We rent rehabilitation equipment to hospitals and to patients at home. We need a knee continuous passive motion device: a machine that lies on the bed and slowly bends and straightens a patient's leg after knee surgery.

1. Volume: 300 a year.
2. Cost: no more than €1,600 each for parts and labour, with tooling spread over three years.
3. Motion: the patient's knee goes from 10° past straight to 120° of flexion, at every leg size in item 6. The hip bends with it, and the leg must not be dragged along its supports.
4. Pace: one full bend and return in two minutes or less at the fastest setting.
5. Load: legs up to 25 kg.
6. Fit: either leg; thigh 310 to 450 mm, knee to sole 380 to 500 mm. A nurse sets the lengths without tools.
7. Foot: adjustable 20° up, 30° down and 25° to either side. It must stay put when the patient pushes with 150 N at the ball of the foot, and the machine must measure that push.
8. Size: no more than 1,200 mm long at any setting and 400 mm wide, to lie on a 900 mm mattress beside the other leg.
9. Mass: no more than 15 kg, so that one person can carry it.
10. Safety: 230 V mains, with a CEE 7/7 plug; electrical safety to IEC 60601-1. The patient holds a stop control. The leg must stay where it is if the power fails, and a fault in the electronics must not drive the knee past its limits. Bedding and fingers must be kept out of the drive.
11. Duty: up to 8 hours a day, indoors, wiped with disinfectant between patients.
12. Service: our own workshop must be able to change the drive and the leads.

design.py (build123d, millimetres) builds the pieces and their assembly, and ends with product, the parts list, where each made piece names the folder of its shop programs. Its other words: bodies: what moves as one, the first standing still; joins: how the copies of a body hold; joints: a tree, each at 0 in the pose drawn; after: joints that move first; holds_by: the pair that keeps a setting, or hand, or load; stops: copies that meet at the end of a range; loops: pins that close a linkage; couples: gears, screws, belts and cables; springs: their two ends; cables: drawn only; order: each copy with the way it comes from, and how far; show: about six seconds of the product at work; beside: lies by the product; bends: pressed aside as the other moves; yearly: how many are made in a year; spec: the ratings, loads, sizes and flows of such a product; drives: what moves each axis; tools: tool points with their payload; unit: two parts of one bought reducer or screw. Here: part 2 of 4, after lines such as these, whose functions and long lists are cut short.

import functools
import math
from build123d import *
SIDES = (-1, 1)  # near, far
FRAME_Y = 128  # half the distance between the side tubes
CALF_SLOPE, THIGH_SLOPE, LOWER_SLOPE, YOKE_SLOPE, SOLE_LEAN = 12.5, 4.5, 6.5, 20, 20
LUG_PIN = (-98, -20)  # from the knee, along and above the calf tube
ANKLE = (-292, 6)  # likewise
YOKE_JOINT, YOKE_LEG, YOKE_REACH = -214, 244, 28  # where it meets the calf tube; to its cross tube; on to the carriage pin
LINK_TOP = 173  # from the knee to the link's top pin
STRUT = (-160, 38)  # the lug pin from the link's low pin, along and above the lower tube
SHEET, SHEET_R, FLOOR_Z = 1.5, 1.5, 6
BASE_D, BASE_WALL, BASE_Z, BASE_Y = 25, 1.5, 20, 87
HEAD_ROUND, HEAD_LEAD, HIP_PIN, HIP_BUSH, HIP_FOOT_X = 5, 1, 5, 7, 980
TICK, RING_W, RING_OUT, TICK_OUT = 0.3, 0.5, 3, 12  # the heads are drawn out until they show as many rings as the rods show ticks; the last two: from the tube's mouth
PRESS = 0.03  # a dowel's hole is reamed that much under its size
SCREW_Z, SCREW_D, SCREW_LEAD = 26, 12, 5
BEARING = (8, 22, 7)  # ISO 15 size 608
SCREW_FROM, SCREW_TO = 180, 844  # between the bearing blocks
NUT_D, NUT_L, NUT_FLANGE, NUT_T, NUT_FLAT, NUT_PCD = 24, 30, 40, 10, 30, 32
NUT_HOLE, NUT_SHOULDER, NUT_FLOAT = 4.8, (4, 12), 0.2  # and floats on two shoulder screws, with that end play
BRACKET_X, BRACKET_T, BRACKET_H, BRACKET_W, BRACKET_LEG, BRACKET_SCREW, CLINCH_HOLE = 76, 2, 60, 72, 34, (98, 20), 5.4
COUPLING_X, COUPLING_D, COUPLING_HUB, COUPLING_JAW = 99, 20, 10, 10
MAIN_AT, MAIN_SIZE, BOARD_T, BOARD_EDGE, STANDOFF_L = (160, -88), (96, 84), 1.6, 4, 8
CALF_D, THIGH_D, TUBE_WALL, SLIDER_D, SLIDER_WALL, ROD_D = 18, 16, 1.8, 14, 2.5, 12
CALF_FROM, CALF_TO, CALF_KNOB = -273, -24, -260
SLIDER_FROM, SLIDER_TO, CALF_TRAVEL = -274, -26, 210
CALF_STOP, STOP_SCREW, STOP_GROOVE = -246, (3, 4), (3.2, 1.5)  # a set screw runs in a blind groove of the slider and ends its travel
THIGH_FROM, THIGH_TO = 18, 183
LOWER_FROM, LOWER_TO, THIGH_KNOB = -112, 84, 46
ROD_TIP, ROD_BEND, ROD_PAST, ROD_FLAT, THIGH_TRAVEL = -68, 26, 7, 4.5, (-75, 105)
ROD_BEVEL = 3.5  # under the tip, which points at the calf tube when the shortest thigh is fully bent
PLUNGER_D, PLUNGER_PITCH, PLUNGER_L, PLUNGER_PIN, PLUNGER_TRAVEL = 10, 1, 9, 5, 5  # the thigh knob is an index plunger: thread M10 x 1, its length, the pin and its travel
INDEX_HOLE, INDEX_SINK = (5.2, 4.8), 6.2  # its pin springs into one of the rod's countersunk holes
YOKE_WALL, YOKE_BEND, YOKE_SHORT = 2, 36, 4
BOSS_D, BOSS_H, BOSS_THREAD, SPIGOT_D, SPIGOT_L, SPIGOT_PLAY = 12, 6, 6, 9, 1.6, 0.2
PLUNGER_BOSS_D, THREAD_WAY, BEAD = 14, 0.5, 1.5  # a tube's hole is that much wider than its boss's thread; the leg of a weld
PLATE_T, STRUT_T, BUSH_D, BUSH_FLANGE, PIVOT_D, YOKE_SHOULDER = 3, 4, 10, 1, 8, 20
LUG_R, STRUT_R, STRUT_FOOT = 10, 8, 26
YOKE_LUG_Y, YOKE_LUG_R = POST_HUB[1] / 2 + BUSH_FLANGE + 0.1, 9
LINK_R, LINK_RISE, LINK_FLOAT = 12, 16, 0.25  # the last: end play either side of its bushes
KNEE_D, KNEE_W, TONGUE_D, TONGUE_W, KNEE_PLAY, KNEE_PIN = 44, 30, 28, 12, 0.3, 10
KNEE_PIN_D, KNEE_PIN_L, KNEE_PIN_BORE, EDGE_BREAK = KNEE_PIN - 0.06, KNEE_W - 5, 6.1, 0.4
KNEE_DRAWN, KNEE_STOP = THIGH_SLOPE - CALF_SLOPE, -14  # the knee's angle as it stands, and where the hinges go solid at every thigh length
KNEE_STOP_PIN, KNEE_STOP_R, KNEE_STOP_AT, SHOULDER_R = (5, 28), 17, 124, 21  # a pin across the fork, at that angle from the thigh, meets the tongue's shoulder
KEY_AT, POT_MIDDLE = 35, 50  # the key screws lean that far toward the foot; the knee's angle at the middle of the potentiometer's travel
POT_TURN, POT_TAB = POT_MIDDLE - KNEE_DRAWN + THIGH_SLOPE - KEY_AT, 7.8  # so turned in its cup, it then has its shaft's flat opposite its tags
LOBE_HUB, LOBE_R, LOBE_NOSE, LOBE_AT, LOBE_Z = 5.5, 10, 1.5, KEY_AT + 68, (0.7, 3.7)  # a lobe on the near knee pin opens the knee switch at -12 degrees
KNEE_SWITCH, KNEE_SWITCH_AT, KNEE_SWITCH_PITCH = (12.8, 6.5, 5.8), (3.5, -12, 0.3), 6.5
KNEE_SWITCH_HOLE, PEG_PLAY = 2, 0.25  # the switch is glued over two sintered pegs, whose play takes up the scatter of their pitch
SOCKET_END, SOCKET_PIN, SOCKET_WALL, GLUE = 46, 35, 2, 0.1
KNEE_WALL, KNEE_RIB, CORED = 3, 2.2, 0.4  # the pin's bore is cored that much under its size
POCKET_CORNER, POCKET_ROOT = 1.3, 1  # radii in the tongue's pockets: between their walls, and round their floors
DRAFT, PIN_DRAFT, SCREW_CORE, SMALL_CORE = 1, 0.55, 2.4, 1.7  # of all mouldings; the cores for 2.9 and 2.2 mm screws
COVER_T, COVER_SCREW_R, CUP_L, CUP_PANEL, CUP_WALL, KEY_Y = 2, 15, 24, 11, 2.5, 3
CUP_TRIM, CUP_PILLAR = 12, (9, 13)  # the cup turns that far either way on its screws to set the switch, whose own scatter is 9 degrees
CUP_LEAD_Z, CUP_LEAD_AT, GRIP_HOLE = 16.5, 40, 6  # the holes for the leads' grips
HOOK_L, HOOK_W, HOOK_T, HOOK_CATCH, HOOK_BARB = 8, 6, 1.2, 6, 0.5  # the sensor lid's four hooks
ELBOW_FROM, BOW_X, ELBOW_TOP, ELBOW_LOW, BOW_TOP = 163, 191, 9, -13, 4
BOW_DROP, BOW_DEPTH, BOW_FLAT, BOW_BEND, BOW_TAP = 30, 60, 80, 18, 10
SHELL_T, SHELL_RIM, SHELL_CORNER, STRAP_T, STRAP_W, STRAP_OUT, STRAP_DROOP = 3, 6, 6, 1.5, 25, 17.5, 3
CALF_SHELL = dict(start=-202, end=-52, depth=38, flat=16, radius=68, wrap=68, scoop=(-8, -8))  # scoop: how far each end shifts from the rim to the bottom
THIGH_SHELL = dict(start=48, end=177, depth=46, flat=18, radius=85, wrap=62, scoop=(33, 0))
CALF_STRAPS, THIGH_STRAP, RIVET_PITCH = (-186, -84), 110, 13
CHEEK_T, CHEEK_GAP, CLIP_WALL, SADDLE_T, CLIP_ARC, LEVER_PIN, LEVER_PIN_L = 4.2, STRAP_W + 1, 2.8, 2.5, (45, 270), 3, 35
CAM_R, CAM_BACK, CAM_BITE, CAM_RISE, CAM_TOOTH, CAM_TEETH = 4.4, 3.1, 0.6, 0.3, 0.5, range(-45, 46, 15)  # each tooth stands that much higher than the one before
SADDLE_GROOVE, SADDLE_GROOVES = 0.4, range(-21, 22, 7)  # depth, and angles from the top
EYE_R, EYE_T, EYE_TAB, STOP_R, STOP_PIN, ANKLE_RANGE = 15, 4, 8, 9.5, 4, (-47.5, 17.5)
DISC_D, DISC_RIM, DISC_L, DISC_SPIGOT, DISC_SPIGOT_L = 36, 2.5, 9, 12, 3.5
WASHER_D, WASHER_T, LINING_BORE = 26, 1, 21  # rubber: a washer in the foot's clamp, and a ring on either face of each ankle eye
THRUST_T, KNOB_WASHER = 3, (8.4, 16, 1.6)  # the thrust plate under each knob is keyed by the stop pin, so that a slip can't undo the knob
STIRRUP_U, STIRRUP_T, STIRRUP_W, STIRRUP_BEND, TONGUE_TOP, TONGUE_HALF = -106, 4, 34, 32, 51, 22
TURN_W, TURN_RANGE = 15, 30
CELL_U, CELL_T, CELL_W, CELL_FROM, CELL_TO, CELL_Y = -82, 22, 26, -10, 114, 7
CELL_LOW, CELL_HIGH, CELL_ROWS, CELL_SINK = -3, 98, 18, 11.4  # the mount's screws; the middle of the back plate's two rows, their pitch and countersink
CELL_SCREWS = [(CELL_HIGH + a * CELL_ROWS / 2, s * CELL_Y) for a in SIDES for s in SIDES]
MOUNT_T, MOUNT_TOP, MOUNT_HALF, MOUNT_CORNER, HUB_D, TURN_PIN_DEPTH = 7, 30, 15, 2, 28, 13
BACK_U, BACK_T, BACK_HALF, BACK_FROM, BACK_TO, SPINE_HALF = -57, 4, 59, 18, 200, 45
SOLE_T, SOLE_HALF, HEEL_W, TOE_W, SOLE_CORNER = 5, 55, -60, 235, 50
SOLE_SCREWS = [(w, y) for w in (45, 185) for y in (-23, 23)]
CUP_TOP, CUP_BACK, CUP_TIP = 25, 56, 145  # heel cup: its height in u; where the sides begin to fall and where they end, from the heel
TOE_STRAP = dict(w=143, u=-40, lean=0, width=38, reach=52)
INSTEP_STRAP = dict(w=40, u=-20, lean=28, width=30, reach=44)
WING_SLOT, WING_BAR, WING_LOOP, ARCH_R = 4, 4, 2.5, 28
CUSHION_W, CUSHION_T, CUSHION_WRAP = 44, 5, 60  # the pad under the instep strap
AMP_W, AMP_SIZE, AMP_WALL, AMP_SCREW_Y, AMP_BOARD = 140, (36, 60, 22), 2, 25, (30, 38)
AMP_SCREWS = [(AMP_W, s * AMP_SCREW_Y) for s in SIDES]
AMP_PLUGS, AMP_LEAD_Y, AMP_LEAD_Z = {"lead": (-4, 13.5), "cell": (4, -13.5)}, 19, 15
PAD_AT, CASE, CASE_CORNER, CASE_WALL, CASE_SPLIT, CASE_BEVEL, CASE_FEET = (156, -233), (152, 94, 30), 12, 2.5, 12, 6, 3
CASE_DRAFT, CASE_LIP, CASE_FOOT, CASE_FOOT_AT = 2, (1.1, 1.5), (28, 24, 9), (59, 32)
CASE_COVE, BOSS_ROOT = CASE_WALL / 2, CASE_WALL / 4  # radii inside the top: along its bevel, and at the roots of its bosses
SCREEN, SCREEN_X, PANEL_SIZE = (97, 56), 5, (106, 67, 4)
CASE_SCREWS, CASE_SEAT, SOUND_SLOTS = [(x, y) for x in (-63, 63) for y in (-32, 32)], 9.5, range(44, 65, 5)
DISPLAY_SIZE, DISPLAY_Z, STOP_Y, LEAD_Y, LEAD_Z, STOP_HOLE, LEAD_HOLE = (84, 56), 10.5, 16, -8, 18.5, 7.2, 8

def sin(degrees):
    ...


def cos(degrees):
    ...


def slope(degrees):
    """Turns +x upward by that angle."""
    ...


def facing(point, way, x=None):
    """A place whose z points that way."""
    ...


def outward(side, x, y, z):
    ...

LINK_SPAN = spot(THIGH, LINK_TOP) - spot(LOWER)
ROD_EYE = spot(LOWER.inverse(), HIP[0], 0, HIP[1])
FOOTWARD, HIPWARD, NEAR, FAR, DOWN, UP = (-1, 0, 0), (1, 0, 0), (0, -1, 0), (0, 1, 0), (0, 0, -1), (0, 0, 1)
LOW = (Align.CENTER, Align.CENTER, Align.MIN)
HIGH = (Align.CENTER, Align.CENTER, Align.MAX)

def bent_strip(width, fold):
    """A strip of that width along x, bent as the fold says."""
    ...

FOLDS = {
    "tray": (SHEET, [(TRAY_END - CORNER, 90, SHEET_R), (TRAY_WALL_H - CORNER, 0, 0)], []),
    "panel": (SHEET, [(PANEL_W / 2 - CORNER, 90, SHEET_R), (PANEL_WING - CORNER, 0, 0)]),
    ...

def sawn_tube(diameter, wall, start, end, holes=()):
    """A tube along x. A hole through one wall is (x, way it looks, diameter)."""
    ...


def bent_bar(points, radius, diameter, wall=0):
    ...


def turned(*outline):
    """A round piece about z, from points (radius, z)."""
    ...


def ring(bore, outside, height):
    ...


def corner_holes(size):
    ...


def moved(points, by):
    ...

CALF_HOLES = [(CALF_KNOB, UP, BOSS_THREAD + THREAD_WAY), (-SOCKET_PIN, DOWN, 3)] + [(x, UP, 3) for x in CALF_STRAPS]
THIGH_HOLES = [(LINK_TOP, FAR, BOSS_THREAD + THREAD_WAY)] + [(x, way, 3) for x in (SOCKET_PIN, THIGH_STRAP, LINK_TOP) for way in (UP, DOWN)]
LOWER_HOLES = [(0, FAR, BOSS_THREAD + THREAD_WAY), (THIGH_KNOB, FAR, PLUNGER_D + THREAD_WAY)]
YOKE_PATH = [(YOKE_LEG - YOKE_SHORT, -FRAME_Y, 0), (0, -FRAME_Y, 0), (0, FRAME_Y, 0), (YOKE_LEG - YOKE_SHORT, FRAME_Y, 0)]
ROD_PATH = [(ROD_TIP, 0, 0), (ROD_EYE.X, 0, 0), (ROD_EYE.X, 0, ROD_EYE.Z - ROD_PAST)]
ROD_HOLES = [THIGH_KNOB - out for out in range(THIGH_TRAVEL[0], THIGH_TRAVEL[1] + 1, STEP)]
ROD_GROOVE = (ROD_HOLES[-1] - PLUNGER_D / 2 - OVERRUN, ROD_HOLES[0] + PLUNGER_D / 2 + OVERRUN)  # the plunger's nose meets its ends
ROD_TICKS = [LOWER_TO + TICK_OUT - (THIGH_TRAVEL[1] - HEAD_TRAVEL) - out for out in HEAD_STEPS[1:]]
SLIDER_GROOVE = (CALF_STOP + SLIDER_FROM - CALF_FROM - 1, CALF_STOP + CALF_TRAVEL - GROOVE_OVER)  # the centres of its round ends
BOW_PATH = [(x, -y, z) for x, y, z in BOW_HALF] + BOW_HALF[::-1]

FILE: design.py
def make_calf_tube():
    return sawn_tube(CALF_D, TUBE_WALL, CALF_FROM, CALF_TO, CALF_HOLES + [(CALF_STOP, FAR, STOP_SCREW[0])])  # the last: M3


def make_calf_slider():
    with BuildPart() as slider:
        add(sawn_tube(SLIDER_D, SLIDER_WALL, SLIDER_FROM, SLIDER_TO))
        with BuildSketch(Plane.XZ.offset(-SLIDER_D / 2)):
            with Locations((sum(SLIDER_GROOVE) / 2, 0)):
                SlotCenterToCenter(SLIDER_GROOVE[1] - SLIDER_GROOVE[0], STOP_GROOVE[0])
        extrude(amount=STOP_GROOVE[1], mode=Mode.SUBTRACT)
    return slider.part


def make_thigh_tube():
    return sawn_tube(THIGH_D, TUBE_WALL, THIGH_FROM, THIGH_TO, THIGH_HOLES)


def make_lower_tube():
    return sawn_tube(THIGH_D, TUBE_WALL, LOWER_FROM, LOWER_TO, LOWER_HOLES)


def make_yoke():
    with BuildPart() as yoke:
        add(bent_bar(YOKE_PATH, YOKE_BEND, CALF_D, YOKE_WALL))
        with Locations([Pos(YOKE_LEG, s * FRAME_Y, 0) * slope(-CALF_SLOPE - YOKE_SLOPE) * Rot(0, 90, 0) for s in SIDES]):
            Cylinder(CALF_D / 2, 100, mode=Mode.SUBTRACT)  # coped to the calf tubes
    return yoke.part


def make_yoke_lug():
    """About the middle of the yoke's cross tube."""
    with BuildPart() as lug:
        with BuildSketch():
            with Locations((-YOKE_REACH, 0)):
                Circle(YOKE_LUG_R)
                Rectangle(YOKE_REACH - 4, 2 * YOKE_LUG_R, align=(Align.MIN, Align.CENTER))
                Circle(PIVOT_D / 2, mode=Mode.SUBTRACT)
            Circle(CALF_D / 2, mode=Mode.SUBTRACT)
        extrude(amount=PLATE_T)
    return lug.part


def make_calf_lug():
    """About the lug pin; it lies against the outside of the calf tube."""
    with BuildPart() as lug:
        with BuildSketch():
            Circle(LUG_R)
            Rectangle(2 * LUG_R, 2 - LUG_PIN[1], align=(Align.CENTER, Align.MIN))
            Circle(BUSH_D / 2, mode=Mode.SUBTRACT)
        extrude(amount=PLATE_T)
    return lug.part


def make_strut():
    """Stands on the front end of the lower tube."""
    seat = THIGH_D / 2
    with BuildPart() as strut:
        with BuildSketch():
            with BuildLine():
                eye = CenterArc(STRUT, STRUT_R, 62, 180)
                Polyline(eye @ 1, (LOWER_FROM + 1, seat), (LOWER_FROM + 1 + STRUT_FOOT, seat), (LOWER_FROM + STRUT_FOOT, seat + 3), eye @ 0)
            make_face()
            with Locations(STRUT):
                Circle(SPIGOT_D / 2, mode=Mode.SUBTRACT)
        extrude(amount=STRUT_T)
    return strut.part


def make_weld_boss():
    """Stands on the strut, tapped M6 for a pivot screw."""
    bore, spigot = BOSS_THREAD / 2, (SPIGOT_D - SPIGOT_PLAY) / 2
    return turned((bore, -SPIGOT_L), (spigot, -SPIGOT_L), (spigot, 0), (BOSS_D / 2, 0), (BOSS_D / 2, BOSS_H - EDGE_BREAK), (BOSS_D / 2 - EDGE_BREAK, BOSS_H), (bore, BOSS_H))


def coped_boss(diameter, thread, tube):
    """A tapped boss that sits close on a tube along x; z = 0 is the tube's crown."""
    with BuildPart() as boss:
        with Locations((0, 0, BOSS_H)):
            Cylinder(diameter / 2, BOSS_H + tube / 2, align=HIGH)
        chamfer(boss.edges().sort_by(Axis.Z)[-1], EDGE_BREAK)
        with Locations(facing((0, 0, -tube / 2), HIPWARD)):
            Cylinder(tube / 2, 2 * diameter, mode=Mode.SUBTRACT)
        Hole(thread / 2)
    return boss.part


def make_pivot_boss():
    return coped_boss(BOSS_D, BOSS_THREAD, THIGH_D)


def make_clamp_boss():
    return coped_boss(BOSS_D, BOSS_THREAD, CALF_D)


def make_plunger_boss():
    return coped_boss(PLUNGER_BOSS_D, PLUNGER_D, THIGH_D)


def make_sleeve_boss():
    return coped_boss(BOSS_D, BOSS_THREAD, BASE_D)


def hip_rod(side):
    with BuildPart() as rod:
        add(bent_bar(ROD_PATH, ROD_BEND, ROD_D))
        with Locations((sum(ROD_GROOVE) / 2, side * ROD_FLAT, 0)):
            Box(ROD_GROOVE[1] - ROD_GROOVE[0], ROD_D, ROD_D, align=(Align.CENTER, Align.MIN if side > 0 else Align.MAX, Align.CENTER), mode=Mode.SUBTRACT)
        with Locations([outward(side, x, ROD_FLAT, 0) for x in ROD_HOLES]):
            CounterSinkHole(INDEX_HOLE[0] / 2, INDEX_SINK / 2, INDEX_HOLE[1], counter_sink_angle=90)
        with BuildSketch():
            with Locations([(x, side * ROD_FLAT) for x in ROD_TICKS]):
                RegularPolygon(TICK, 4)
        extrude(amount=ROD_D, both=True, mode=Mode.SUBTRACT)
        with BuildSketch(Plane.XZ):
            Polygon((ROD_TIP, 0), (ROD_TIP, -ROD_D / 2), (ROD_TIP + ROD_BEVEL, -ROD_D / 2), align=None)
        extrude(amount=ROD_D, both=True, mode=Mode.SUBTRACT)
        with Locations(outward(1, ROD_EYE.X, 0, ROD_EYE.Z)):
            Cylinder(HIP_BUSH / 2, 2 * ROD_D, mode=Mode.SUBTRACT)
    return rod.part


def make_near_hip_rod():
    return hip_rod(-1)


def make_far_hip_rod():
    return hip_rod(1)


def make_curved_link():
    """From its low pin along x to its top pin."""
    span = LINK_SPAN.length
    with BuildPart() as link:
        with BuildSketch():
            with BuildLine(mode=Mode.PRIVATE) as middle:
                ThreePointArc((0, 0), (span / 2, LINK_RISE), (span, 0))
            SlotArc(middle.edge(), 2 * LINK_R)
            with Locations((0, 0), (span, 0)):
                Circle(BUSH_D / 2, mode=Mode.SUBTRACT)
        extrude(amount=PLATE_T)
    return link.part


def make_bow():
    with BuildPart() as bow:
        add(bent_bar(BOW_PATH, BOW_BEND, ROD_D))
        with Locations([(0, s * FRAME_Y, BOW_TOP) for s in SIDES]):
            Cylinder(5 / 2, BOW_TAP, align=HIGH, mode=Mode.SUBTRACT)  # M5
    return bow.part


def elbow(side):
    """Joins the thigh tube to the bow; about the tube's axis, x from the knee."""
    radius = THIGH_D / 2 + SOCKET_WALL
    with BuildPart() as piece:
        with Locations((BOW_X, 0, ELBOW_LOW)):
            Cylinder(radius + 0.5, ELBOW_TOP + 1.5 - ELBOW_LOW, align=LOW)
        fillet(piece.edges().sort_by(Axis.Z)[-1], 5)
        with Locations(facing((ELBOW_FROM, 0, 0), (1, 0, 0))):
            Cylinder(radius, BOW_X - 3 - ELBOW_FROM, align=LOW)
            Cylinder(THIGH_D / 2 + GLUE, THIGH_TO - ELBOW_FROM, align=LOW, mode=Mode.SUBTRACT)
        with Locations((BOW_X, 0, BOW_TOP)):
            Cylinder(ROD_D / 2 + GLUE, BOW_TOP - ELBOW_LOW, align=HIGH, mode=Mode.SUBTRACT)
        with Locations((BOW_X, 0, ELBOW_TOP + 1.5)):
            CounterBoreHole(5.5 / 2, 5, 1.5, depth=10)
        with BuildSketch(Plane.XZ):
            with Locations((ELBOW_FROM, 0)):
                SlotCenterToCenter(2 * (LINK_TOP - ELBOW_FROM), BOSS_D + 2 * BEAD + 0.6)  # passes the pivot boss and its weld
        extrude(amount=-side * 2 * radius, mode=Mode.SUBTRACT)
        with Locations((LINK_TOP, 0, 0)):
            Cylinder(3 / 2, 2 * radius, align=HIGH, mode=Mode.SUBTRACT)
    return piece.part


def make_near_elbow():
    return elbow(-1)


def make_far_elbow():
    return elbow(1)


def stop_point(angle):
    """On the circle of the knee's stop pin."""
    return Vector(KNEE_STOP_R * cos(angle), 0, KNEE_STOP_R * sin(angle))


def knee_cheek(side):
    """A face of the housing, looking inward, with x along the cover's screws."""
    return Plane((0, side * KNEE_W / 2, 0), (cos(CALF_SLOPE), 0, -sin(CALF_SLOPE)), (0, -side, 0))


def knee_slot():
    """The room in the housing for the tongue to swing, with draft toward -x."""
    half, inside = TONGUE_W / 2 + KNEE_PLAY, KNEE_D / 2 - KNEE_WALL - 0.5
    with BuildPart() as slot:
        with BuildSketch(Plane.XZ):
            Circle(inside)
            Rectangle(2 * (THIGH_FROM - KNEE_WALL), KNEE_D, mode=Mode.INTERSECT)
            Polygon((0, inside), (-62, 22), (-62, -40), (35, -40), (8.2, 4.9), align=None)
        extrude(amount=TONGUE_W, both=True)
        with BuildSketch():
            Polygon(*[(x, s * (half - x * sin(0.6))) for x, s in ((-70, -1), (40, -1), (40, 1), (-70, 1))], align=None)
        extrude(amount=50, both=True, mode=Mode.INTERSECT)
    return slot.part


def socket_bore(diameter, floor, way):
    """For a glued tube, from its floor outward, with draft."""
    with BuildPart() as bore:
        with BuildSketch(Plane((floor, 0, 0), z_dir=way)):
            Circle(diameter / 2 + GLUE / 2)
        extrude(amount=SOCKET_END + 20, taper=-PIN_DRAFT)
    return bore.part


def knee_housing_blank():
    """The thigh's half of the knee hinge as moulded: a forked barrel with a socket along x, its cheeks cored out under the covers."""
    radius = KNEE_D / 2
    with BuildPart() as housing:
        with BuildSketch(Plane.XZ):
            Circle(radius)
        extrude(amount=KNEE_W / 2, both=True, taper=DRAFT)
        with Locations(facing((0, 0, 0), HIPWARD)):
            Cylinder(THIGH_D / 2 + SOCKET_WALL + 0.5, SOCKET_END + 1, align=LOW)
        chamfer(housing.edges().sort_by(Axis.X)[-1], 0.8)
        add([knee_slot(), socket_bore(THIGH_D, THIGH_FROM, HIPWARD)], mode=Mode.SUBTRACT)
        for side in SIDES:
            stop = tuple(knee_cheek(side).to_local_coords(stop_point(KNEE_STOP_AT)))[:2]
            with BuildSketch(knee_cheek(side)) as pockets:
                Circle(radius - KNEE_WALL)
                Circle(KNEE_PIN / 2 + KNEE_WALL, mode=Mode.SUBTRACT)
                for turn in (0, 60, 120):
                    Rectangle(KNEE_D, KNEE_RIB, rotation=turn, mode=Mode.SUBTRACT)
                with Locations([(s * (COVER_SCREW_R + 4), 0) for s in SIDES]):
                    SlotCenterToCenter(8, 5.6, mode=Mode.SUBTRACT)
                with Locations(stop):
                    Circle(KNEE_STOP_PIN[0] + 1, mode=Mode.SUBTRACT)
                fillet(pockets.vertices(), 0.7)
            extrude(amount=KNEE_W / 2 - TONGUE_W / 2 - KNEE_PLAY - KNEE_WALL, taper=DRAFT, mode=Mode.SUBTRACT)
            with BuildSketch(knee_cheek(side)):
                Circle((KNEE_PIN - CORED) / 2)
                with Locations([(s * COVER_SCREW_R, 0) for s in SIDES]):
                    Circle(SCREW_CORE / 2)
                with Locations(stop):
                    Circle((KNEE_STOP_PIN[0] - CORED) / 2)
            extrude(amount=(KNEE_W - TONGUE_W) / 2, taper=PIN_DRAFT, mode=Mode.SUBTRACT)
    return housing.part


def make_knee_housing():
    with BuildPart() as housing:
        add(knee_housing_blank())
        with Locations(Rot(90, 0, 0)):
            Cylinder(KNEE_PIN / 2, KNEE_W, mode=Mode.SUBTRACT)
        with Locations(facing(stop_point(KNEE_STOP_AT), FAR)):
            Cylinder((KNEE_STOP_PIN[0] - PRESS) / 2, KNEE_W, mode=Mode.SUBTRACT)
        with Locations((SOCKET_PIN, 0, 0)):
            Cylinder(3 / 2, KNEE_D, align=HIGH, mode=Mode.SUBTRACT)
    return housing.part


def knee_tongue_blank():
    """The calf's half of the knee hinge as moulded, with its socket along -x."""
    clear, meets = KNEE_D / 2 + KNEE_PLAY + 0.1, KNEE_STOP_AT - KNEE_STOP
    with BuildPart() as tongue:
        with Locations(facing((0, 0, 0), FOOTWARD)):
            Cylinder(CALF_D / 2 + SOCKET_WALL, SOCKET_END - 1, align=LOW)
        chamfer(tongue.edges().sort_by(Axis.X)[0], 0.8)
        with BuildSketch(Plane.XZ):
            Circle(clear)
        extrude(amount=KNEE_W / 2, both=True, taper=-DRAFT, mode=Mode.SUBTRACT)
        with BuildSketch(Plane.XZ):
            Polygon((0, 0), (KNEE_D * cos(meets), KNEE_D * sin(meets)), (-KNEE_D, 0), align=None)  # the shoulder
            Circle(SHOULDER_R, mode=Mode.INTERSECT)
            Circle(TONGUE_D / 2)
            Rectangle(-CALF_TO, CALF_D, align=(Align.MAX, Align.CENTER))
            with Locations((stop_point(meets).X, stop_point(meets).Z)):
                Circle(KNEE_STOP_PIN[0] / 2, mode=Mode.SUBTRACT)
        extrude(amount=TONGUE_W / 2, both=True, taper=DRAFT)
        add(socket_bore(CALF_D, CALF_TO, FOOTWARD), mode=Mode.SUBTRACT)
        for side in SIDES:
            with BuildSketch(Plane((0, side * TONGUE_W / 2, 0), HIPWARD, (0, -side, 0))) as pockets:
                Circle(TONGUE_D / 2 - KNEE_WALL)
                Rectangle(clear - 2, CALF_D - 2 * KNEE_WALL, align=(Align.MAX, Align.CENTER))
                Circle(KNEE_PIN / 2 + KNEE_WALL, mode=Mode.SUBTRACT)
                Rectangle(2 * KNEE_D, KNEE_RIB, mode=Mode.SUBTRACT)
                fillet(pockets.vertices(), POCKET_CORNER)
            extrude(amount=(TONGUE_W - KNEE_WALL) / 2, taper=DRAFT, mode=Mode.SUBTRACT)
        floors = tongue.faces().filter_by(Plane.XZ).filter_by_position(Axis.Y, -KNEE_WALL, KNEE_WALL)
        fillet(floors.edges(), POCKET_ROOT)
        with Locations(Rot(90, 0, 0)):
            Cylinder((KNEE_PIN - CORED) / 2, KNEE_W, mode=Mode.SUBTRACT)
    return tongue.part


def make_knee_tongue():
    with BuildPart() as tongue:
        add(knee_tongue_blank())
        with Locations(Rot(90, 0, 0)):
            Cylinder(KNEE_PIN / 2, KNEE_W, mode=Mode.SUBTRACT)
        with Locations((-SOCKET_PIN, 0, 0)):
            Cylinder(3 / 2, CALF_D, align=HIGH, mode=Mode.SUBTRACT)
        with Locations(slope(-KEY_AT) * Pos(0, -KEY_Y, 0)):
            Cylinder(3.2 / 2, TONGUE_D, align=HIGH, mode=Mode.SUBTRACT)  # for the key screw
    return tongue.part


def knee_pin(top):
    """Hollow for the angle sensor's 6 mm shaft, and tapped for the key screw; z = 0 is the hinge's middle."""
    with BuildPart() as pin:
        with Locations((0, 0, top)):
            Cylinder(KNEE_PIN_D / 2, top + KNEE_PIN_L / 2, align=HIGH)
        chamfer(pin.edges().filter_by(GeomType.CIRCLE), EDGE_BREAK)
        Hole(KNEE_PIN_BORE / 2)
        with Locations(facing((0, 0, KEY_Y), (1, 0, 0))):
            Cylinder(3 / 2, KNEE_PIN, align=LOW, mode=Mode.SUBTRACT)  # M3
    return pin.part


def make_knee_pin():
    return knee_pin(KNEE_PIN_L / 2)


def lobe_flanks():
    """Where the lobe's two flanks leave its hub and meet its nose."""
    lean, nose = math.degrees(math.acos((LOBE_HUB - LOBE_NOSE) / LOBE_R)), (LOBE_R * cos(LOBE_AT), LOBE_R * sin(LOBE_AT))
    return nose, [((LOBE_HUB * cos(a), LOBE_HUB * sin(a)), (nose[0] + LOBE_NOSE * cos(a), nose[1] + LOBE_NOSE * sin(a))) for a in (LOBE_AT + lean, LOBE_AT - lean)]


def make_sensor_pin():
    """The near knee pin. It turns with the calf, and its lobe works the knee switch."""
    nose, (left, right) = lobe_flanks()
    with BuildPart() as pin:
        add(knee_pin(KNEE_W / 2 + LOBE_Z[1]))
        with BuildSketch(Plane.XY.offset(KNEE_W / 2 + LOBE_Z[0])):
            Circle(LOBE_HUB)
            Polygon(*right, *left[::-1], align=None)
            with Locations(nose):
                Circle(LOBE_NOSE)
            Circle(KNEE_PIN_BORE / 2, mode=Mode.SUBTRACT)
        extrude(amount=LOBE_Z[1] - LOBE_Z[0])
    return pin.part


def make_knee_cover():
    with BuildPart() as cover:
        with BuildSketch():
            Circle(KNEE_D / 2 - 0.5)
            with Locations([(s * COVER_SCREW_R, 0) for s in SIDES]):
                Circle(3.2 / 2, mode=Mode.SUBTRACT)
        extrude(amount=COVER_T)
    return cover.part


CUP_LEADS = [facing((s * KNEE_D / 2 * cos(CUP_LEAD_AT), -KNEE_D / 2 * sin(CUP_LEAD_AT), CUP_LEAD_Z), (s * cos(CUP_LEAD_AT), -sin(CUP_LEAD_AT), 0)) for s in SIDES]
KNEE_SWITCH_TAGS = [(KNEE_SWITCH_AT[0] + s * 5.1, KNEE_SWITCH_AT[1] - 3.8) for s in SIDES]


def make_sensor_cup():
    """On the near hinge: the potentiometer stands on its panel, and the knee switch hangs under it."""
    bore, catch, low, under = KNEE_D / 2 - CUP_WALL, CUP_L - HOOK_CATCH, CUP_L - HOOK_L - 0.3, CUP_PANEL - COVER_T
    groove = (bore, catch), (bore + HOOK_BARB + 0.1, catch - 0.3), (bore + HOOK_BARB + 0.1, low), (bore, low)  # for the lid's hooks
    seat = KNEE_SWITCH_AT[2] + KNEE_SWITCH[2]
    with BuildPart() as cup:
        add(turned((bore, 0), (KNEE_D / 2 - 0.5, 0), (KNEE_D / 2, 0.5), (KNEE_D / 2, CUP_L), (bore, CUP_L), *groove, (bore, CUP_PANEL), (7.4 / 2, CUP_PANEL), (7.4 / 2, under), (bore, under)))
        with BuildSketch():  # pillars for its screws
            with Locations([(s * (COVER_SCREW_R + 1.5), 0) for s in SIDES]):
                RectangleRounded(*CUP_PILLAR, 2.5)
        extrude(amount=under)
        with BuildSketch():
            for middle in (0, 180):
                with BuildLine(mode=Mode.PRIVATE) as path:
                    CenterArc((0, 0), COVER_SCREW_R, middle - CUP_TRIM, 2 * CUP_TRIM)
                SlotArc(path.edge(), 3.2)
        extrude(amount=CUP_PANEL, mode=Mode.SUBTRACT)
        with Locations((*KNEE_SWITCH_AT[:2], seat)):  # the switch's seat and its two pegs
            Box(KNEE_SWITCH[0] - 2, 4, under - seat, align=LOW)
            with GridLocations(KNEE_SWITCH_PITCH, 1, 2, 1):
                Cylinder((KNEE_SWITCH_HOLE - PEG_PLAY) / 2, 4, align=HIGH)
        with Locations([(x, y, CUP_PANEL) for x, y in [(POT_TAB * cos(POT_TURN), POT_TAB * sin(POT_TURN)), *KNEE_SWITCH_TAGS]]):
            Cylinder(2.8 / 2, COVER_T, align=HIGH, mode=Mode.SUBTRACT)  # for the potentiometer's tab and the switch's wires
        with Locations(CUP_LEADS):
            Cylinder(GRIP_HOLE / 2, 3 * CUP_WALL, mode=Mode.SUBTRACT)  # leads in and out
    return cup.part


def make_sensor_lid():
    edge, arm = KNEE_D / 2, KNEE_D / 2 - CUP_WALL - 0.1
    barb = arm + 0.1 + HOOK_BARB
    with BuildPart() as lid:
        add(turned((arm - HOOK_T, 0), (arm - HOOK_T, -HOOK_L), (arm - 0.1, -HOOK_L), (barb, -HOOK_CATCH - 0.6), (barb, -HOOK_CATCH - 0.3), (arm, -HOOK_CATCH), (arm, 0)))
        with BuildSketch():
            Rectangle(KNEE_D, HOOK_W)
            Rectangle(HOOK_W, KNEE_D)
        extrude(amount=-HOOK_L, mode=Mode.INTERSECT)
        add(turned((0, 0), (edge, 0), (edge, 1.2), (edge - 1, 2.2), (0, 2.2)))
    return lid.part


# ================================================================ shells, straps and buckles
def shell(name, sizes, straps):
    """A trough about its middle, its ends scooped so that the two shells pass each other in full flexion."""
    half, middle = (sizes["end"] - sizes["start"]) / 2, (sizes["start"] + sizes["end"]) / 2
    with BuildPart() as blank:
        add(bent_strip(4 * half, FOLDS[name]))
        rim = blank.part.bounding_box().max.Y
        with BuildSketch() as plan:
            ends = [[(s * half, -rim), (s * half + shift, -sizes["flat"]), (s * half + shift, sizes["flat"]), (s * half, rim)] for s, shift in zip(SIDES, sizes["scoop"])]
            Polygon(*ends[1], *ends[0][::-1], align=None)
            fillet([v for v in plan.vertices() if abs(v.Y) > rim - 1], SHELL_CORNER)
        extrude(amount=2 * sizes["depth"], mode=Mode.INTERSECT)
    with BuildPart() as trough:
        add(Solid.thicken(Shell([face for face in blank.faces() if face.normal_at().Z < -0.3]), -SHELL_T))
        with Locations([(x - middle + s * RIVET_PITCH / 2, 0, 0) for x in straps for s in SIDES]):
            Cylinder(3.1 / 2, SHELL_T, align=LOW, mode=Mode.SUBTRACT)
    return trough.part


def make_calf_shell():
    return shell("calf_shell", CALF_SHELL, CALF_STRAPS)


def make_thigh_shell():
    return shell("thigh_shell", THIGH_SHELL, [THIGH_STRAP])


def shell_strap(name):
    with BuildPart() as strap:
        add(bent_strip(STRAP_W, FOLDS[name]))
        with Locations([(s * RIVET_PITCH / 2, 0, 0) for s in SIDES]):
            Cylinder(3.1 / 2, STRAP_T, align=LOW, mode=Mode.SUBTRACT)
    return strap.part


def make_calf_strap():
    return shell_strap("calf_strap")


def make_thigh_strap():
    return shell_strap("thigh_strap")


def lever_height(tube):
    return tube / 2 + SADDLE_T + STRAP_T + CAM_R - CAM_BITE


def buckle_gap(tube):
    """The room for strap and lever between the cheeks, down to the saddle, and the hole for the saddle's pin."""
    with BuildPart() as gap:
        with BuildSketch(Plane.YZ):
            with Locations((0, 2)):
                Rectangle(80, 50, align=(Align.CENTER, Align.MIN))
            Circle(tube / 2 + SADDLE_T, mode=Mode.SUBTRACT)
            for angle in SADDLE_GROOVES:
                with Locations(Rot(0, 0, angle) * Pos(0, tube / 2 + SADDLE_T)):
                    RegularPolygon(SADDLE_GROOVE, 4)
        extrude(amount=CHEEK_GAP, both=True)
        with BuildSketch(Plane.XZ):
            Polygon(*[(s * (CHEEK_GAP / 2 + z * sin(PIN_DRAFT)), z) for s, z in ((-1, -20), (1, -20), (1, 50), (-1, 50))], align=None)
        extrude(amount=40, both=True, mode=Mode.INTERSECT)
        with Locations((0, 0, tube / 2 - 0.5)):
            Cylinder(3 / 2, SADDLE_T + 1, align=LOW)
    return gap.part


def buckle(tube):
    """A saddle that clips round the tube and is pinned to it, with a cheek either side of the strap; +y is outward."""
    ear = lever_height(tube)
    with BuildPart() as clip:
        with BuildSketch(Plane.YZ):
            Circle(tube / 2 + CLIP_WALL)
            with Locations((0, ear / 2 + 4.5)):
                RectangleRounded(13, ear + 1, 4)
            Polygon((0, 0), *[(30 * cos(a), 30 * sin(a)) for a in (CLIP_ARC[1], 330, CLIP_ARC[0])], align=None, mode=Mode.SUBTRACT)
        extrude(amount=CHEEK_GAP / 2 + CHEEK_T, taper=DRAFT)
        with BuildSketch(Plane.YZ):
            Circle(tube / 2)
        extrude(amount=CHEEK_GAP, taper=-PIN_DRAFT, mode=Mode.SUBTRACT)
        mirror(about=Plane.YZ)
        with BuildSketch(Plane.YZ):
            with Locations((0, ear)):
                Circle(LEVER_PIN / 2)
        extrude(amount=CHEEK_GAP, both=True, mode=Mode.SUBTRACT)
        add(buckle_gap(tube), mode=Mode.SUBTRACT)
    return clip.part


def make_calf_buckle():
    return buckle(CALF_D)


def make_thigh_buckle():
    return buckle(THIGH_D)


def make_buckle_lever():
    """About its pin. Its toothed cam rises outward, so the strap's pull draws it tighter against the grooved saddle."""
    pitch, teeth = CAM_TEETH.step, []
    for angle in CAM_TEETH:
        crest = CAM_R + CAM_RISE * angle / pitch
        teeth += [(r * sin(a), -r * cos(a)) for r, a in ((crest - CAM_TOOTH, angle - 0.7 * pitch), (crest, angle - 0.2 * pitch), (crest, angle + 0.1 * pitch))]
    with BuildPart() as lever:
        with BuildSketch(Plane.YZ):
            with BuildLine():
                cam = Polyline(*teeth, (5.2, -1.6))
                under = ThreePointArc(cam @ 1, (11, 1.3), (18.5, -1.4))
                top = ThreePointArc((20, 0.2), (10, 4.2), (-1, 3))
                Line(under @ 1, top @ 0)
                ThreePointArc(top @ 1, (-CAM_BACK, 0), cam @ 0)
            make_face()
            Circle((LEVER_PIN + 0.1) / 2, mode=Mode.SUBTRACT)
            SlotCenterPoint((4.2, 0.5), (4.8, 1.7), 1.8, mode=Mode.SUBTRACT)  # cored out between the cheeks
        extrude(amount=STRAP_W / 2 + 0.3)
        draft(lever.faces().filter_by(Plane.YZ, reverse=True), Plane.YZ, PIN_DRAFT)
        mirror(about=Plane.YZ)
        with Locations((0, -6, 0)):
            Cylinder(25.5, 20, mode=Mode.INTERSECT)  # the rounded thumb edge
    return lever.part


# ================================================================ foot unit
def make_ankle_eye():
    """About the ankle. Its tab enters the slider; the stop pin runs in the curved slot."""
    shoulder, rest = SLIDER_FROM - ANKLE[0], 180 + CALF_SLOPE - SOLE_LEAN
    with BuildPart() as eye:
        with BuildSketch():
            Circle(EYE_R)
            with Locations((0, -ANKLE[1])):
                Rectangle(shoulder, SLIDER_D + 1, align=(Align.MIN, Align.CENTER))
                Rectangle(shoulder + 14, EYE_TAB, align=(Align.MIN, Align.CENTER))
            Circle(8.3 / 2, mode=Mode.SUBTRACT)
            with BuildLine(mode=Mode.PRIVATE) as path:
                CenterArc((0, 0), STOP_R, rest - ANKLE_RANGE[1] + 0.6, ANKLE_RANGE[1] - ANKLE_RANGE[0] - 1.2)
            SlotArc(path.edge(), STOP_PIN + 0.2, mode=Mode.SUBTRACT)
        extrude(amount=EYE_T)
    return eye.part


def make_ankle_disc():
    """Welded to the stirrup and tapped M8; the knob squeezes the eye between its face and the thrust plate."""
    spigot = (DISC_SPIGOT - SPIGOT_PLAY) / 2
    with BuildPart() as disc:
        add(turned((4, -DISC_SPIGOT_L), (spigot, -DISC_SPIGOT_L), (spigot, 0), (DISC_D / 2, 0), (DISC_D / 2, DISC_RIM), (EYE_R, DISC_RIM), (EYE_R, DISC_L), (4, DISC_L)))
        with Locations((-STOP_R, 0, DISC_L)):
            Hole((STOP_PIN - PRESS) / 2)
    return disc.part


def make_friction_washer():
    """Its notch takes the stop pin."""
    with BuildPart() as washer:
        with BuildSketch():
            Circle(WASHER_D / 2)
            Circle(8.4 / 2, mode=Mode.SUBTRACT)
            with Locations((-WASHER_D / 2, 0)):
                SlotCenterToCenter(WASHER_D - 2 * STOP_R, STOP_PIN + 0.4, mode=Mode.SUBTRACT)
        extrude(amount=WASHER_T)
    return washer.part


def make_ankle_lining():
    """Glued to the disc or to the thrust plate; its notch passes the stop pin."""
    with BuildPart() as lining:
        with BuildSketch():
            Circle(EYE_R)
            Circle(LINING_BORE / 2, mode=Mode.SUBTRACT)
            with Locations((-STOP_R, 0)):
                Circle((STOP_PIN + 0.4) / 2, mode=Mode.SUBTRACT)
        extrude(amount=WASHER_T)
    return lining.part


def make_thrust_plate():
    with BuildPart() as plate:
        with BuildSketch():
            Circle(EYE_R)
            Circle(KNOB_WASHER[0] / 2, mode=Mode.SUBTRACT)
            with Locations((-STOP_R, 0)):
                Circle((STOP_PIN + 0.2) / 2, mode=Mode.SUBTRACT)
        extrude(amount=THRUST_T)
    return plate.part


def make_stirrup():
    with BuildPart() as stirrup:
        add(bent_strip(STIRRUP_W, FOLDS["stirrup"]))
        with BuildSketch(Plane.XZ):
            with Locations((0, -STIRRUP_U)):
                Rectangle(STIRRUP_W, STIRRUP_W, align=(Align.CENTER, Align.MIN))
                Circle(STIRRUP_W / 2, mode=Mode.SUBTRACT)
                Circle(DISC_SPIGOT / 2)
        extrude(amount=FRAME_Y, both=True, mode=Mode.SUBTRACT)
        with BuildSketch() as tongue:
            Rectangle(TONGUE_TOP, 2 * TONGUE_HALF, align=(Align.MIN, Align.CENTER))
            fillet(tongue.vertices().group_by(Axis.X)[-1], TONGUE_HALF - 2)
        extrude(amount=STIRRUP_T)
        with BuildSketch():
            with Locations((TURN_W, 0)):
                Circle(8.3 / 2)
            with BuildLine(mode=Mode.PRIVATE) as path:
                CenterArc((TURN_W, 0), STOP_R, 0.6 - TURN_RANGE, 2 * TURN_RANGE - 1.2)
            SlotArc(path.edge(), STOP_PIN + 0.2)  # ends the foot's rotation
        extrude(amount=STIRRUP_T, mode=Mode.SUBTRACT)
    return stirrup.part


MOUNT_L = CELL_U - STIRRUP_U - STIRRUP_T - WASHER_T


def make_cell_mount():
    """From the load cell's back along z to the stirrup."""
    with BuildPart() as mount:
        with BuildSketch():
            with Locations(((CELL_FROM + MOUNT_TOP) / 2, 0)):
                RectangleRounded(MOUNT_TOP - CELL_FROM, 2 * MOUNT_HALF, MOUNT_CORNER)
            with Locations([(CELL_LOW, s * CELL_Y) for s in SIDES]):
                Circle(5.5 / 2, mode=Mode.SUBTRACT)
        extrude(amount=MOUNT_T)
        with Locations((TURN_W, 0, MOUNT_T)):
            Cylinder(HUB_D / 2, MOUNT_L - MOUNT_T, align=LOW)
        with Locations((TURN_W, 0, MOUNT_L)):
            Hole(8 / 2)  # M8
        with Locations((TURN_W + STOP_R, 0, MOUNT_L)):
            Hole((STOP_PIN - PRESS) / 2, depth=TURN_PIN_DEPTH)
    return mount.part


def make_cell_spacer():
    with BuildPart() as spacer:
        with BuildSketch():
            RectangleRounded(2 * (CELL_TO - CELL_HIGH), CELL_W, 2)
            with Locations(moved(CELL_SCREWS, (-CELL_HIGH, 0))):
                Circle(5.5 / 2, mode=Mode.SUBTRACT)
        extrude(amount=BACK_U - CELL_U - CELL_T)
    return spacer.part

def wing_place(strap):
    """The middle of a strap's slot, on the back plate's side view."""
    return Location((strap["w"], strap["u"] - BACK_U), -strap["lean"])


def make_back_plate():
    wings = [(TOE_STRAP, 117, 169), (INSTEP_STRAP, 30, 70)]  # where each leaves the plate
    with BuildPart() as plate:
        with Locations(((BACK_FROM + BACK_TO) / 2, 0, 0)):
            add(bent_strip(BACK_TO - BACK_FROM, FOLDS["back_plate"]))
        with BuildSketch(Plane.XZ) as side:
            for strap, start, end in wings:
                tips = [(wing_place(strap) * Pos(s * (strap["width"] / 2 + 6), WING_SLOT / 2 + WING_BAR)).position for s in SIDES]
                with BuildSketch(mode=Mode.PRIVATE) as wing:
                    Polygon((start, 0), (end, 0), (end, 3 * BACK_T), (tips[1].X, tips[1].Y), (tips[0].X, tips[0].Y), (start, 3 * BACK_T), align=None)
                    fillet(wing.vertices().sort_by(Axis.Y)[-2:], 4)
                    with Locations(wing_place(strap)):
                        SlotOverall(strap["width"] + 5, WING_SLOT, mode=Mode.SUBTRACT)
                add(wing.sketch)
        arms = extrude(amount=2 * BACK_HALF, both=True, mode=Mode.PRIVATE)
        with BuildSketch():
            with Locations(((BACK_FROM + BACK_TO) / 2, 0)):
                RectangleRounded(BACK_TO - BACK_FROM, 2 * SPINE_HALF, 8)
        spine = extrude(amount=BACK_T, mode=Mode.PRIVATE)
        add(arms + spine, mode=Mode.INTERSECT)
        with Locations([(w, y, BACK_T) for w, y in CELL_SCREWS]):
            CounterSinkHole(5.5 / 2, CELL_SINK / 2, counter_sink_angle=90)  # the heads clamp steel, under the sole
        with Locations(SOLE_SCREWS + AMP_SCREWS):
            Cylinder(3 / 2, BACK_T, align=LOW, mode=Mode.SUBTRACT)  # M3
    return plate.part


def make_sole():
    with BuildPart() as sole:
        with BuildSketch():
            with Locations(((HEEL_W + TOE_W) / 2, 0)):
                RectangleRounded(TOE_W - HEEL_W, 2 * SOLE_HALF, SOLE_CORNER)
        extrude(amount=SOLE_T)
        with Locations([(w, y, SOLE_T) for w, y in SOLE_SCREWS]):
            CounterSinkHole(3.4 / 2, 6.8 / 2, counter_sink_angle=90)
    return sole.part


SOLE_U = BACK_U + BACK_T + SOLE_T


def make_heel_cup():
    """From the back of the heel along z; x is u."""
    with BuildPart() as cup:
        with Locations(((SOLE_U + CUP_TOP) / 2, 0, 0)):
            add(bent_strip(CUP_TOP - SOLE_U, FOLDS["heel_cup"]))
        with BuildSketch(Plane.XZ):
            Polygon((CUP_TOP, CUP_BACK), (CUP_TOP, CUP_TIP), (SOLE_U + 5, CUP_TIP), align=None)
        extrude(amount=2 * SOLE_HALF, both=True, mode=Mode.SUBTRACT)
    return cup.part


def make_toe_strap():
    return bent_strip(TOE_STRAP["width"], FOLDS["toe_strap"])


def make_instep_strap():
    return bent_strip(INSTEP_STRAP["width"], FOLDS["instep_strap"])


def make_instep_pad():
    return bent_strip(CUSHION_W, FOLDS["instep_pad"])


AMP_POSTS, AMP_FLOOR = [(s * 10.5, s * 14.5) for s in SIDES], 7
AMP_LEADS = [facing((-AMP_SIZE[0] / 2, s * AMP_LEAD_Y, AMP_LEAD_Z), FOOTWARD) for s in SIDES]


def make_amplifier_box():
    """Open toward the back plate, at the top."""
    with BuildPart() as box:
        Box(*AMP_SIZE, align=LOW)
        fillet(box.edges().filter_by(Axis.Z), 3)
        fillet(box.edges().group_by(Axis.Z)[0], 1.5)
        with Locations((0, 0, AMP_WALL)):
            Box(AMP_SIZE[0] - 2 * AMP_WALL, AMP_SIZE[1] - 2 * AMP_WALL, AMP_SIZE[2], align=LOW, mode=Mode.SUBTRACT)
        with Locations([(0, s * AMP_SCREW_Y, 0) for s in SIDES]):
            Cylinder(4, AMP_SIZE[2], align=LOW)
            Cylinder(3.4 / 2, AMP_SIZE[2], align=LOW, mode=Mode.SUBTRACT)
        with Locations([(x, y, AMP_FLOOR) for x, y in AMP_POSTS]):
            Cylinder(3, AMP_FLOOR - 1, align=HIGH)
            Cylinder(SMALL_CORE / 2, AMP_FLOOR - AMP_WALL, align=HIGH, mode=Mode.SUBTRACT)
        with Locations(AMP_LEADS):
            Cylinder(GRIP_HOLE / 2, 2 * AMP_WALL, mode=Mode.SUBTRACT)  # for the grips of the load cell's cable and the lead
        with Locations([(-AMP_SIZE[0] / 2, s * AMP_LEAD_Y, AMP_LEAD_Z) for s in SIDES]):
            Box(2 * AMP_WALL, 3.2, AMP_SIZE[2], align=LOW, mode=Mode.SUBTRACT)  # they are laid in from the rim with their plugs on
    return box.part


# ================================================================ hand controller and boards
def case_plan(inset):
    with BuildSketch(Plane.XY.offset(CASE_SPLIT)) as plan:
        RectangleRounded(CASE[0] - 2 * inset, CASE[1] - 2 * inset, CASE_CORNER - inset)
    return plan.sketch


def case_crown(inset):
    with BuildPart() as body:
        extrude(case_plan(inset), amount=CASE[2] - CASE_SPLIT - inset, taper=CASE_DRAFT)
        chamfer(body.edges().group_by(Axis.Z)[-1], CASE_BEVEL - 0.6 * inset)
    return body.part


def case_hollow():
    """The room under the top, with both edges of its bevel rounded."""
    with BuildPart() as hollow:
        add(case_crown(CASE_WALL))
        fillet(hollow.edges().filter_by(Plane.XY).filter_by_position(Axis.Z, CASE_SPLIT + 1, CASE[2]), CASE_COVE)
    return hollow.part


def case_belly(inset):
    with BuildPart() as body:
        extrude(case_plan(inset), amount=CASE_FEET + inset - CASE_SPLIT, taper=CASE_DRAFT)
        fillet(body.edges().group_by(Axis.Z)[0], 5 - inset)
        with BuildSketch(Plane.XY.offset(CASE_SPLIT - 3)):
            with GridLocations(2 * CASE_FOOT_AT[0], 2 * CASE_FOOT_AT[1], 2, 2):
                RectangleRounded(*[size - 2 * inset for size in CASE_FOOT[:2]], CASE_FOOT[2] - inset)
        extrude(amount=3 + inset - CASE_SPLIT, taper=6)
        fillet(body.edges().group_by(Axis.Z)[0], 3 - inset)
    return body.part


def screw_bosses(places, top, foot, outside, core, depth):
    """Drafted bosses from their free end to the wall, cored for tapping screws."""
    with BuildPart() as bosses:
        with BuildSketch(Plane.XY.offset(top)):
            with Locations(places):
                Circle(outside / 2)
        extrude(amount=foot - top, taper=-DRAFT)
        with BuildSketch(Plane.XY.offset(top)):
            with Locations(places):
                Circle(core / 2)
        extrude(amount=math.copysign(depth, foot - top), taper=PIN_DRAFT, mode=Mode.SUBTRACT)
    return bosses.part


def case_top_blank():
    with BuildPart() as top:
        add(case_crown(0))
        add(case_hollow(), mode=Mode.SUBTRACT)
        extrude(case_plan(CASE_WALL - CASE_LIP[0] - 0.1), amount=CASE_LIP[1] + 0.2, mode=Mode.SUBTRACT)
        add(screw_bosses(CASE_SCREWS, CASE_SPLIT, CASE[2] - 1, 6, SCREW_CORE, 15))
        ceiling = top.faces().filter_by(Plane.XY).sort_by(Axis.Z)[-2]
        fillet(ceiling.inner_wires().edges(), BOSS_ROOT)
        with BuildSketch(Plane.XY.offset(CASE[2])):
            with Locations((SCREEN_X, 0)):
                RectangleRounded(SCREEN[0] + 3, SCREEN[1] + 3, 2.5)
        extrude(amount=-CASE_WALL, taper=30, mode=Mode.SUBTRACT)
    return top.part


def make_case_top():
    with BuildPart() as top:
        add(case_top_blank())
        for y, size in ((LEAD_Y, LEAD_HOLE), (STOP_Y, STOP_HOLE)):  # the lead and the stop button
            with Locations(facing((-CASE[0] / 2, y, LEAD_Z), FOOTWARD)):
                Cylinder(size / 2, 2 * CASE_WALL + 2, mode=Mode.SUBTRACT)
    return top.part


def make_case_bottom():
    with BuildPart() as bottom:
        add(case_belly(0))
        extrude(case_plan(CASE_WALL - CASE_LIP[0]), amount=CASE_LIP[1])
        extrude(case_plan(CASE_WALL), amount=CASE_LIP[1], mode=Mode.SUBTRACT)
        add(case_belly(CASE_WALL), mode=Mode.SUBTRACT)
        add(screw_bosses(corner_holes(DISPLAY_SIZE), DISPLAY_Z, CASE_FEET + 1, 5, SMALL_CORE, 5.7))
        with BuildSketch(Plane.XY.offset(CASE_SPLIT)):
            with Locations(CASE_SCREWS):
                Circle(4.8)
        extrude(amount=1 - CASE_SPLIT, taper=-DRAFT)
        with BuildSketch(Plane.XY.offset(CASE_SEAT)):
            with Locations(CASE_SCREWS):
                Circle(3.1)
        extrude(amount=-CASE_SEAT, taper=-DRAFT, mode=Mode.SUBTRACT)
        with Locations([(x, y, CASE_SPLIT) for x, y in CASE_SCREWS]):
            Hole(3.2 / 2)
        with BuildSketch(Plane.XY.offset(CASE_FEET)):
            with Locations([(x, 0) for x in SOUND_SLOTS]):
                SlotOverall(28, 2, rotation=90)  # for the buzzer
        extrude(amount=CASE_WALL, mode=Mode.SUBTRACT)
    return bottom.part


def board(size, holes, bore):
    with BuildPart() as bare:
        with BuildSketch():
            Rectangle(*size)
            with Locations(holes):
                Circle(bore / 2, mode=Mode.SUBTRACT)
        extrude(amount=BOARD_T)
    return bare.part


def make_main_board():
    return board(MAIN_SIZE, corner_holes(MAIN_SIZE), 3.2)


def make_display_board():
    return board(DISPLAY_SIZE, corner_holes(DISPLAY_SIZE), 2.5)


def make_amplifier_board():
    return board(AMP_BOARD, AMP_POSTS, 2.5)


# ================================================================ bought: fasteners
def socket_screw(outline, key, top, depth):
    with BuildPart() as screw:
        add(outline)
        with BuildSketch(Plane.XY.offset(top)):
            RegularPolygon(key / 2, 6, major_radius=False)
        extrude(amount=-depth, mode=Mode.SUBTRACT)
    return screw.part


def shank(d, length):
    return (0, -length), (0.38 * d, -length), (d / 2, 0.12 * d - length)


KEYS = {3: 2, 4: 2.5, 5: 3, 6: 4}


def make_button_screw(d, length):
    head, crown = (5.25, 2.4) if d == 6 else (0.95 * d, 0.38 * d)
    with BuildPart() as blank:
        with BuildSketch(Plane.XZ):
            with BuildLine():
                Polyline((crown, 0.55 * d), (0, 0.55 * d), *shank(d, length), (d / 2, 0), (head, 0), (head, 0.08 * d))
                RadiusArc((crown, 0.55 * d), (head, 0.08 * d), 1.1 * d)
            make_face()
        revolve(axis=Axis.Z)
    return socket_screw(blank.part, KEYS[d], 0.55 * d, 0.35 * d)


def make_sunk_screw(d, length):
    return socket_screw(turned(*shank(d, length), (d / 2, -0.62 * d), (1.12 * d, 0), (0, 0)), KEYS[d], 0, 0.4 * d)


def make_cap_screw(d, length):
    head, key = {2: (3.8, 1.5), 4: (7, 3), 5: (8.5, 4)}[d]
    return socket_screw(turned(*shank(d, length), (d / 2, 0), (head / 2, 0), (head / 2, d), (0, d)), key, d, 0.55 * d)


def make_set_screw(d, length):
    return socket_screw(turned(*shank(d, length), (d / 2, 0), (0, 0)), d / 2, 0, d / 2)


def make_tapping_screw(d, length):
    head, top = 0.95 * d, 0.83 * d
    with BuildPart() as screw:
        add(turned((0, -length), (0.1 * d, -length), (d / 2, 0.8 * d - length), (d / 2, 0), (head, 0), (head, 0.48 * d), (0.63 * d, top), (0, top)))
        with Locations((0, 0, top)):
            Box(d, d / 4, top, mode=Mode.SUBTRACT)
            Box(d / 4, d, top, mode=Mode.SUBTRACT)
    return screw.part


def make_collar_screw():
    """Tapping screw 2.9 x 19, with a collar that bridges a slot."""
    return make_tapping_screw(2.9, 19) + ring(2.9, 7.5, 0.6)


def make_pivot_screw(shoulder, thread):
    """Shoulder 8, thread M6; z = 0 is the end of the shoulder."""
    outline = turned(*shank(6, thread), (3, 0), (PIVOT_D / 2 - 0.02, 0), (PIVOT_D / 2 - 0.02, shoulder), (6.5, shoulder), (6.5, shoulder + 1.6), (5, shoulder + 3), (0, shoulder + 3))
    return socket_screw(outline, 4, shoulder + 3, 2.4)


def make_nut_screw():
    """Shoulder 4, thread M3; z = 0 is the end of the shoulder."""
    shoulder, length = NUT_SHOULDER[0] / 2, NUT_SHOULDER[1]
    return socket_screw(turned(*shank(3, 7), (1.5, 0), (shoulder, 0), (shoulder, length), (3.5, length), (3.5, length + 3), (0, length + 3)), 2, length + 3, 1.5)


def make_standoff(length, stud):
    """M4, male and female; the stud points down from z = 0."""
    with BuildPart() as standoff:
        add(make_hexagon(4, 7, length))
        add(turned(*shank(4, stud), (2, length - 12), (0, length - 12)))
    return standoff.part


def make_hexagon(d, across, height):
    with BuildPart() as nut:
        with BuildSketch():
            RegularPolygon(across / 2, 6, major_radius=False)
            Circle(d / 2, mode=Mode.SUBTRACT)
        extrude(amount=height)
    return nut.part


def make_dowel(d, length):
    """The end with the lead lies on z = 0."""
    with BuildPart() as pin:
        add(turned((0, 0), (d / 2 - 0.17, 0), (d / 2, 0.63), (d / 2, length), (0, length)))
        fillet(pin.edges().filter_by(GeomType.CIRCLE).sort_by(Axis.Z)[-1], 0.08 * d)
    return pin.part


def make_roll_pin(d, length):
    return turned((0.3 * d, 0), (d / 2 - 0.2, 0), (d / 2, 0.5), (d / 2, length - 0.5), (d / 2 - 0.2, length), (0.3 * d, length))


def make_lever_pin():
    """A grooved pin; z = 0 is the underside of its round head."""
    with BuildPart() as pin:
        with BuildSketch(Plane.XZ):
            with BuildLine():
                RadiusArc((0, 1.8), (2.6, 0), 2.8)
                Polyline((0, 1.8), *shank(LEVER_PIN, LEVER_PIN_L), (LEVER_PIN / 2, 0), (2.6, 0))
            make_face()
        revolve(axis=Axis.Z)
    return pin.part


def make_clinch_nut():
    """M4; its body stands on z = 0."""
    return turned((2, -0.9), (CLINCH_HOLE / 2, -0.9), (CLINCH_HOLE / 2, 0), (3.95, 0), (3.95, 2), (2, 2))


def make_rivet():
    grip = SHELL_T + STRAP_T
    with BuildPart() as rivet:
        with BuildSketch(Plane.XZ):
            with BuildLine():
                RadiusArc((0, 1.8), (2.63, 0), 2.8)
                Polyline((2.63, 0), (1.5, 0), (1.5, -grip), (2.63, -grip))
                RadiusArc((2.63, -grip), (0, -grip - 1.8), 2.8)
                Line((0, -grip - 1.8), (0, 1.8))
            make_face()
        revolve(axis=Axis.Z)
    return rivet.part


def make_nylon_nut(d, across, height):
    return make_hexagon(d, across, height) + turned((d / 2, height), (0.47 * across, height), (0.4 * across, height + 1.8), (d / 2, height + 1.8))


def make_flanged_bush(length):
    """Its flange lies on z = 0, and its body goes down into the housing."""
    with BuildPart() as bush:
        with Locations((0, 0, BUSH_FLANGE - length)):
            Cylinder(BUSH_D / 2, length, align=LOW)
        chamfer(bush.edges().filter_by(GeomType.CIRCLE).sort_by(Axis.Z)[0], 0.8, 0.8 * math.tan(math.radians(30)), reference=bush.faces().filter_by(GeomType.CYLINDER)[0])
        Cylinder(15 / 2, BUSH_FLANGE, align=LOW)
        Cylinder(PIVOT_D / 2, 3 * length, mode=Mode.SUBTRACT)
        rims = bush.edges().filter_by(GeomType.CIRCLE).group_by(Axis.Z)[-1].sort_by(SortBy.RADIUS)
        chamfer(rims[0], 0.3 * BUSH_FLANGE)
        fillet(rims[-1], 0.2 * BUSH_FLANGE)
    return bush.part


def make_knob(grip, height, hub, hub_length, thread, stud, ribs=12):
    """A ribbed plastic knob on a steel stud; z = 0 is the hub's face."""
    flute = 0.85 * grip / ribs
    with BuildPart() as knob:
        with Locations((0, 0, hub_length)):
            Cylinder(grip / 2, height, align=LOW)
        fillet(knob.edges().filter_by(GeomType.CIRCLE), 0.07 * grip)
        with Locations((0, 0, hub_length)):
            with PolarLocations(grip / 2 + 0.6 * flute, ribs):
                Cylinder(flute, height, align=LOW, mode=Mode.SUBTRACT)
        with Locations((0, 0, hub_length + height)):
            Cylinder(0.3 * grip, 0.6, align=HIGH, mode=Mode.SUBTRACT)
        Cylinder(hub / 2, hub_length, align=LOW)
        Cylinder(thread / 2, hub_length + 2, align=LOW, mode=Mode.SUBTRACT)
    return knob.part, turned(*shank(thread, stud), (thread / 2, hub_length + 2), (0, hub_length + 2))


def make_index_plunger():
    """Its body, and its sprung pin with the knob; z = 0 is the underside of the hexagon."""
    bore, pin, tip, hexagon = PLUNGER_PIN + 0.06, PLUNGER_PIN / 2, -PLUNGER_L - PLUNGER_TRAVEL, 4
    with BuildPart() as body:
        add(make_hexagon(bore, 13, hexagon))
        with Locations((0, 0, -PLUNGER_L)):
            add(ring(bore, PLUNGER_D, PLUNGER_L))
    with BuildPart() as plunger:
        with Locations((0, 0, hexagon + 0.3)):
            add(make_knob(22, 9, 13, 5, PLUNGER_PIN, 1)[0])
        add(turned((0, tip), (pin - 0.4, tip), (pin, tip + 0.4), (pin, hexagon + 8), (0, hexagon + 8)))
    return body.part, plunger.part


def make_rubber_foot():
    return turned((2.2, 0), (10, 0), (8.5, -FLOOR_Z), (4.2, -FLOOR_Z), (4.2, -2.5), (2.2, -2.5))


def make_weld_stud():
    """M3 x 6; it stands on z = 0."""
    return turned((0, 0), (2.25, 0), (2.25, 0.75), (2, 1), (1.335, 1), (1.335, 2), (1.5, 2), (1.5, 5.7), (1.2, 6), (0, 6))


def make_hip_foot():
    height = BASE_Z - BASE_D / 2
    return turned((2.5, 0), (10, 0), (8.5, height), (0, height), (0, 6.6), (1.5, 6.6), (1.5, 2), (2.5, 2))


def make_tube_plug():
    bore = BASE_D / 2 - BASE_WALL
    ribs = [point for z in (-1.5, -4.5, -7.5) for point in ((bore - 0.6, z), (bore + 0.3, z), (bore + 0.3, z - 1), (bore - 0.6, z - 2))]
    return turned((0, 3), (9, 3), (BASE_D / 2, 1.5), (BASE_D / 2, 0), (bore - 0.6, 0), *ribs, (9, -11), (9, 0), (0, 0))


def make_grommet(bore, panel, hole=8, lip=1.5):
    """The panel lies below z = 0."""
    neck, rim = hole / 2, hole / 2 + lip
    return turned((bore / 2, 1.5), (rim, 1.5), (rim, 0), (neck, 0), (neck, -panel), (rim, -panel), (rim, -panel - 1.5), (bore / 2, -panel - 1.5))


def make_cable_tie(tube):
    with BuildPart() as tie:
        add(ring(tube, tube + 2.4, 3.6))
        with Locations((tube / 2 + 2.5, 0, 1.8)):
            Box(4.5, 5, 5)
    return tie.part


# ================================================================ bought: drive and electrics
def make_ball_screw():
    """Ball screw 12 x 5; z = 0 is the shoulder at the fixed bearings."""
    length, journal, seat = SCREW_TO - SCREW_FROM, BEARING[0] / 2, 2 * BEARING[2]
    tail = COUPLING_X + 1 - SCREW_FROM
    with BuildPart() as screw:
        add(turned((0, tail), (3, tail), (3, -seat - 7), (journal, -seat - 7), (journal, 0), (SCREW_D / 2, 0), (SCREW_D / 2, length), (journal, length), (journal, length + 7), (3.8, length + 7), (3.8, length + 7.9), (journal, length + 7.9), (journal, length + 10), (0, length + 10)))
        with Locations((2.5, 0, tail)):
            Box(2, 6, 13, align=(Align.MIN, Align.CENTER, Align.MIN), mode=Mode.SUBTRACT)  # flat for the coupling
    return screw.part


def make_ball_nut():
    with BuildPart() as nut:
        Cylinder(NUT_FLANGE / 2, NUT_T, align=HIGH)
        Box(NUT_FLANGE, NUT_FLAT, NUT_T, align=HIGH, mode=Mode.INTERSECT)
        with Locations([(NUT_PCD / 2 * cos(a), NUT_PCD / 2 * sin(a)) for a in (0, 45, 135, 180, 225, 315)]):
            Hole(NUT_HOLE / 2)
        Cylinder(NUT_D / 2, NUT_L, align=LOW)
        Hole(SCREW_D / 2)
    return nut.part


def make_bearing_outer():
    return turned((6.27, 0.3), (9.6, 0.3), (9.6, 0), (BEARING[1] / 2, 0), (BEARING[1] / 2, BEARING[2]), (9.6, BEARING[2]), (9.6, BEARING[2] - 0.3), (6.27, BEARING[2] - 0.3))
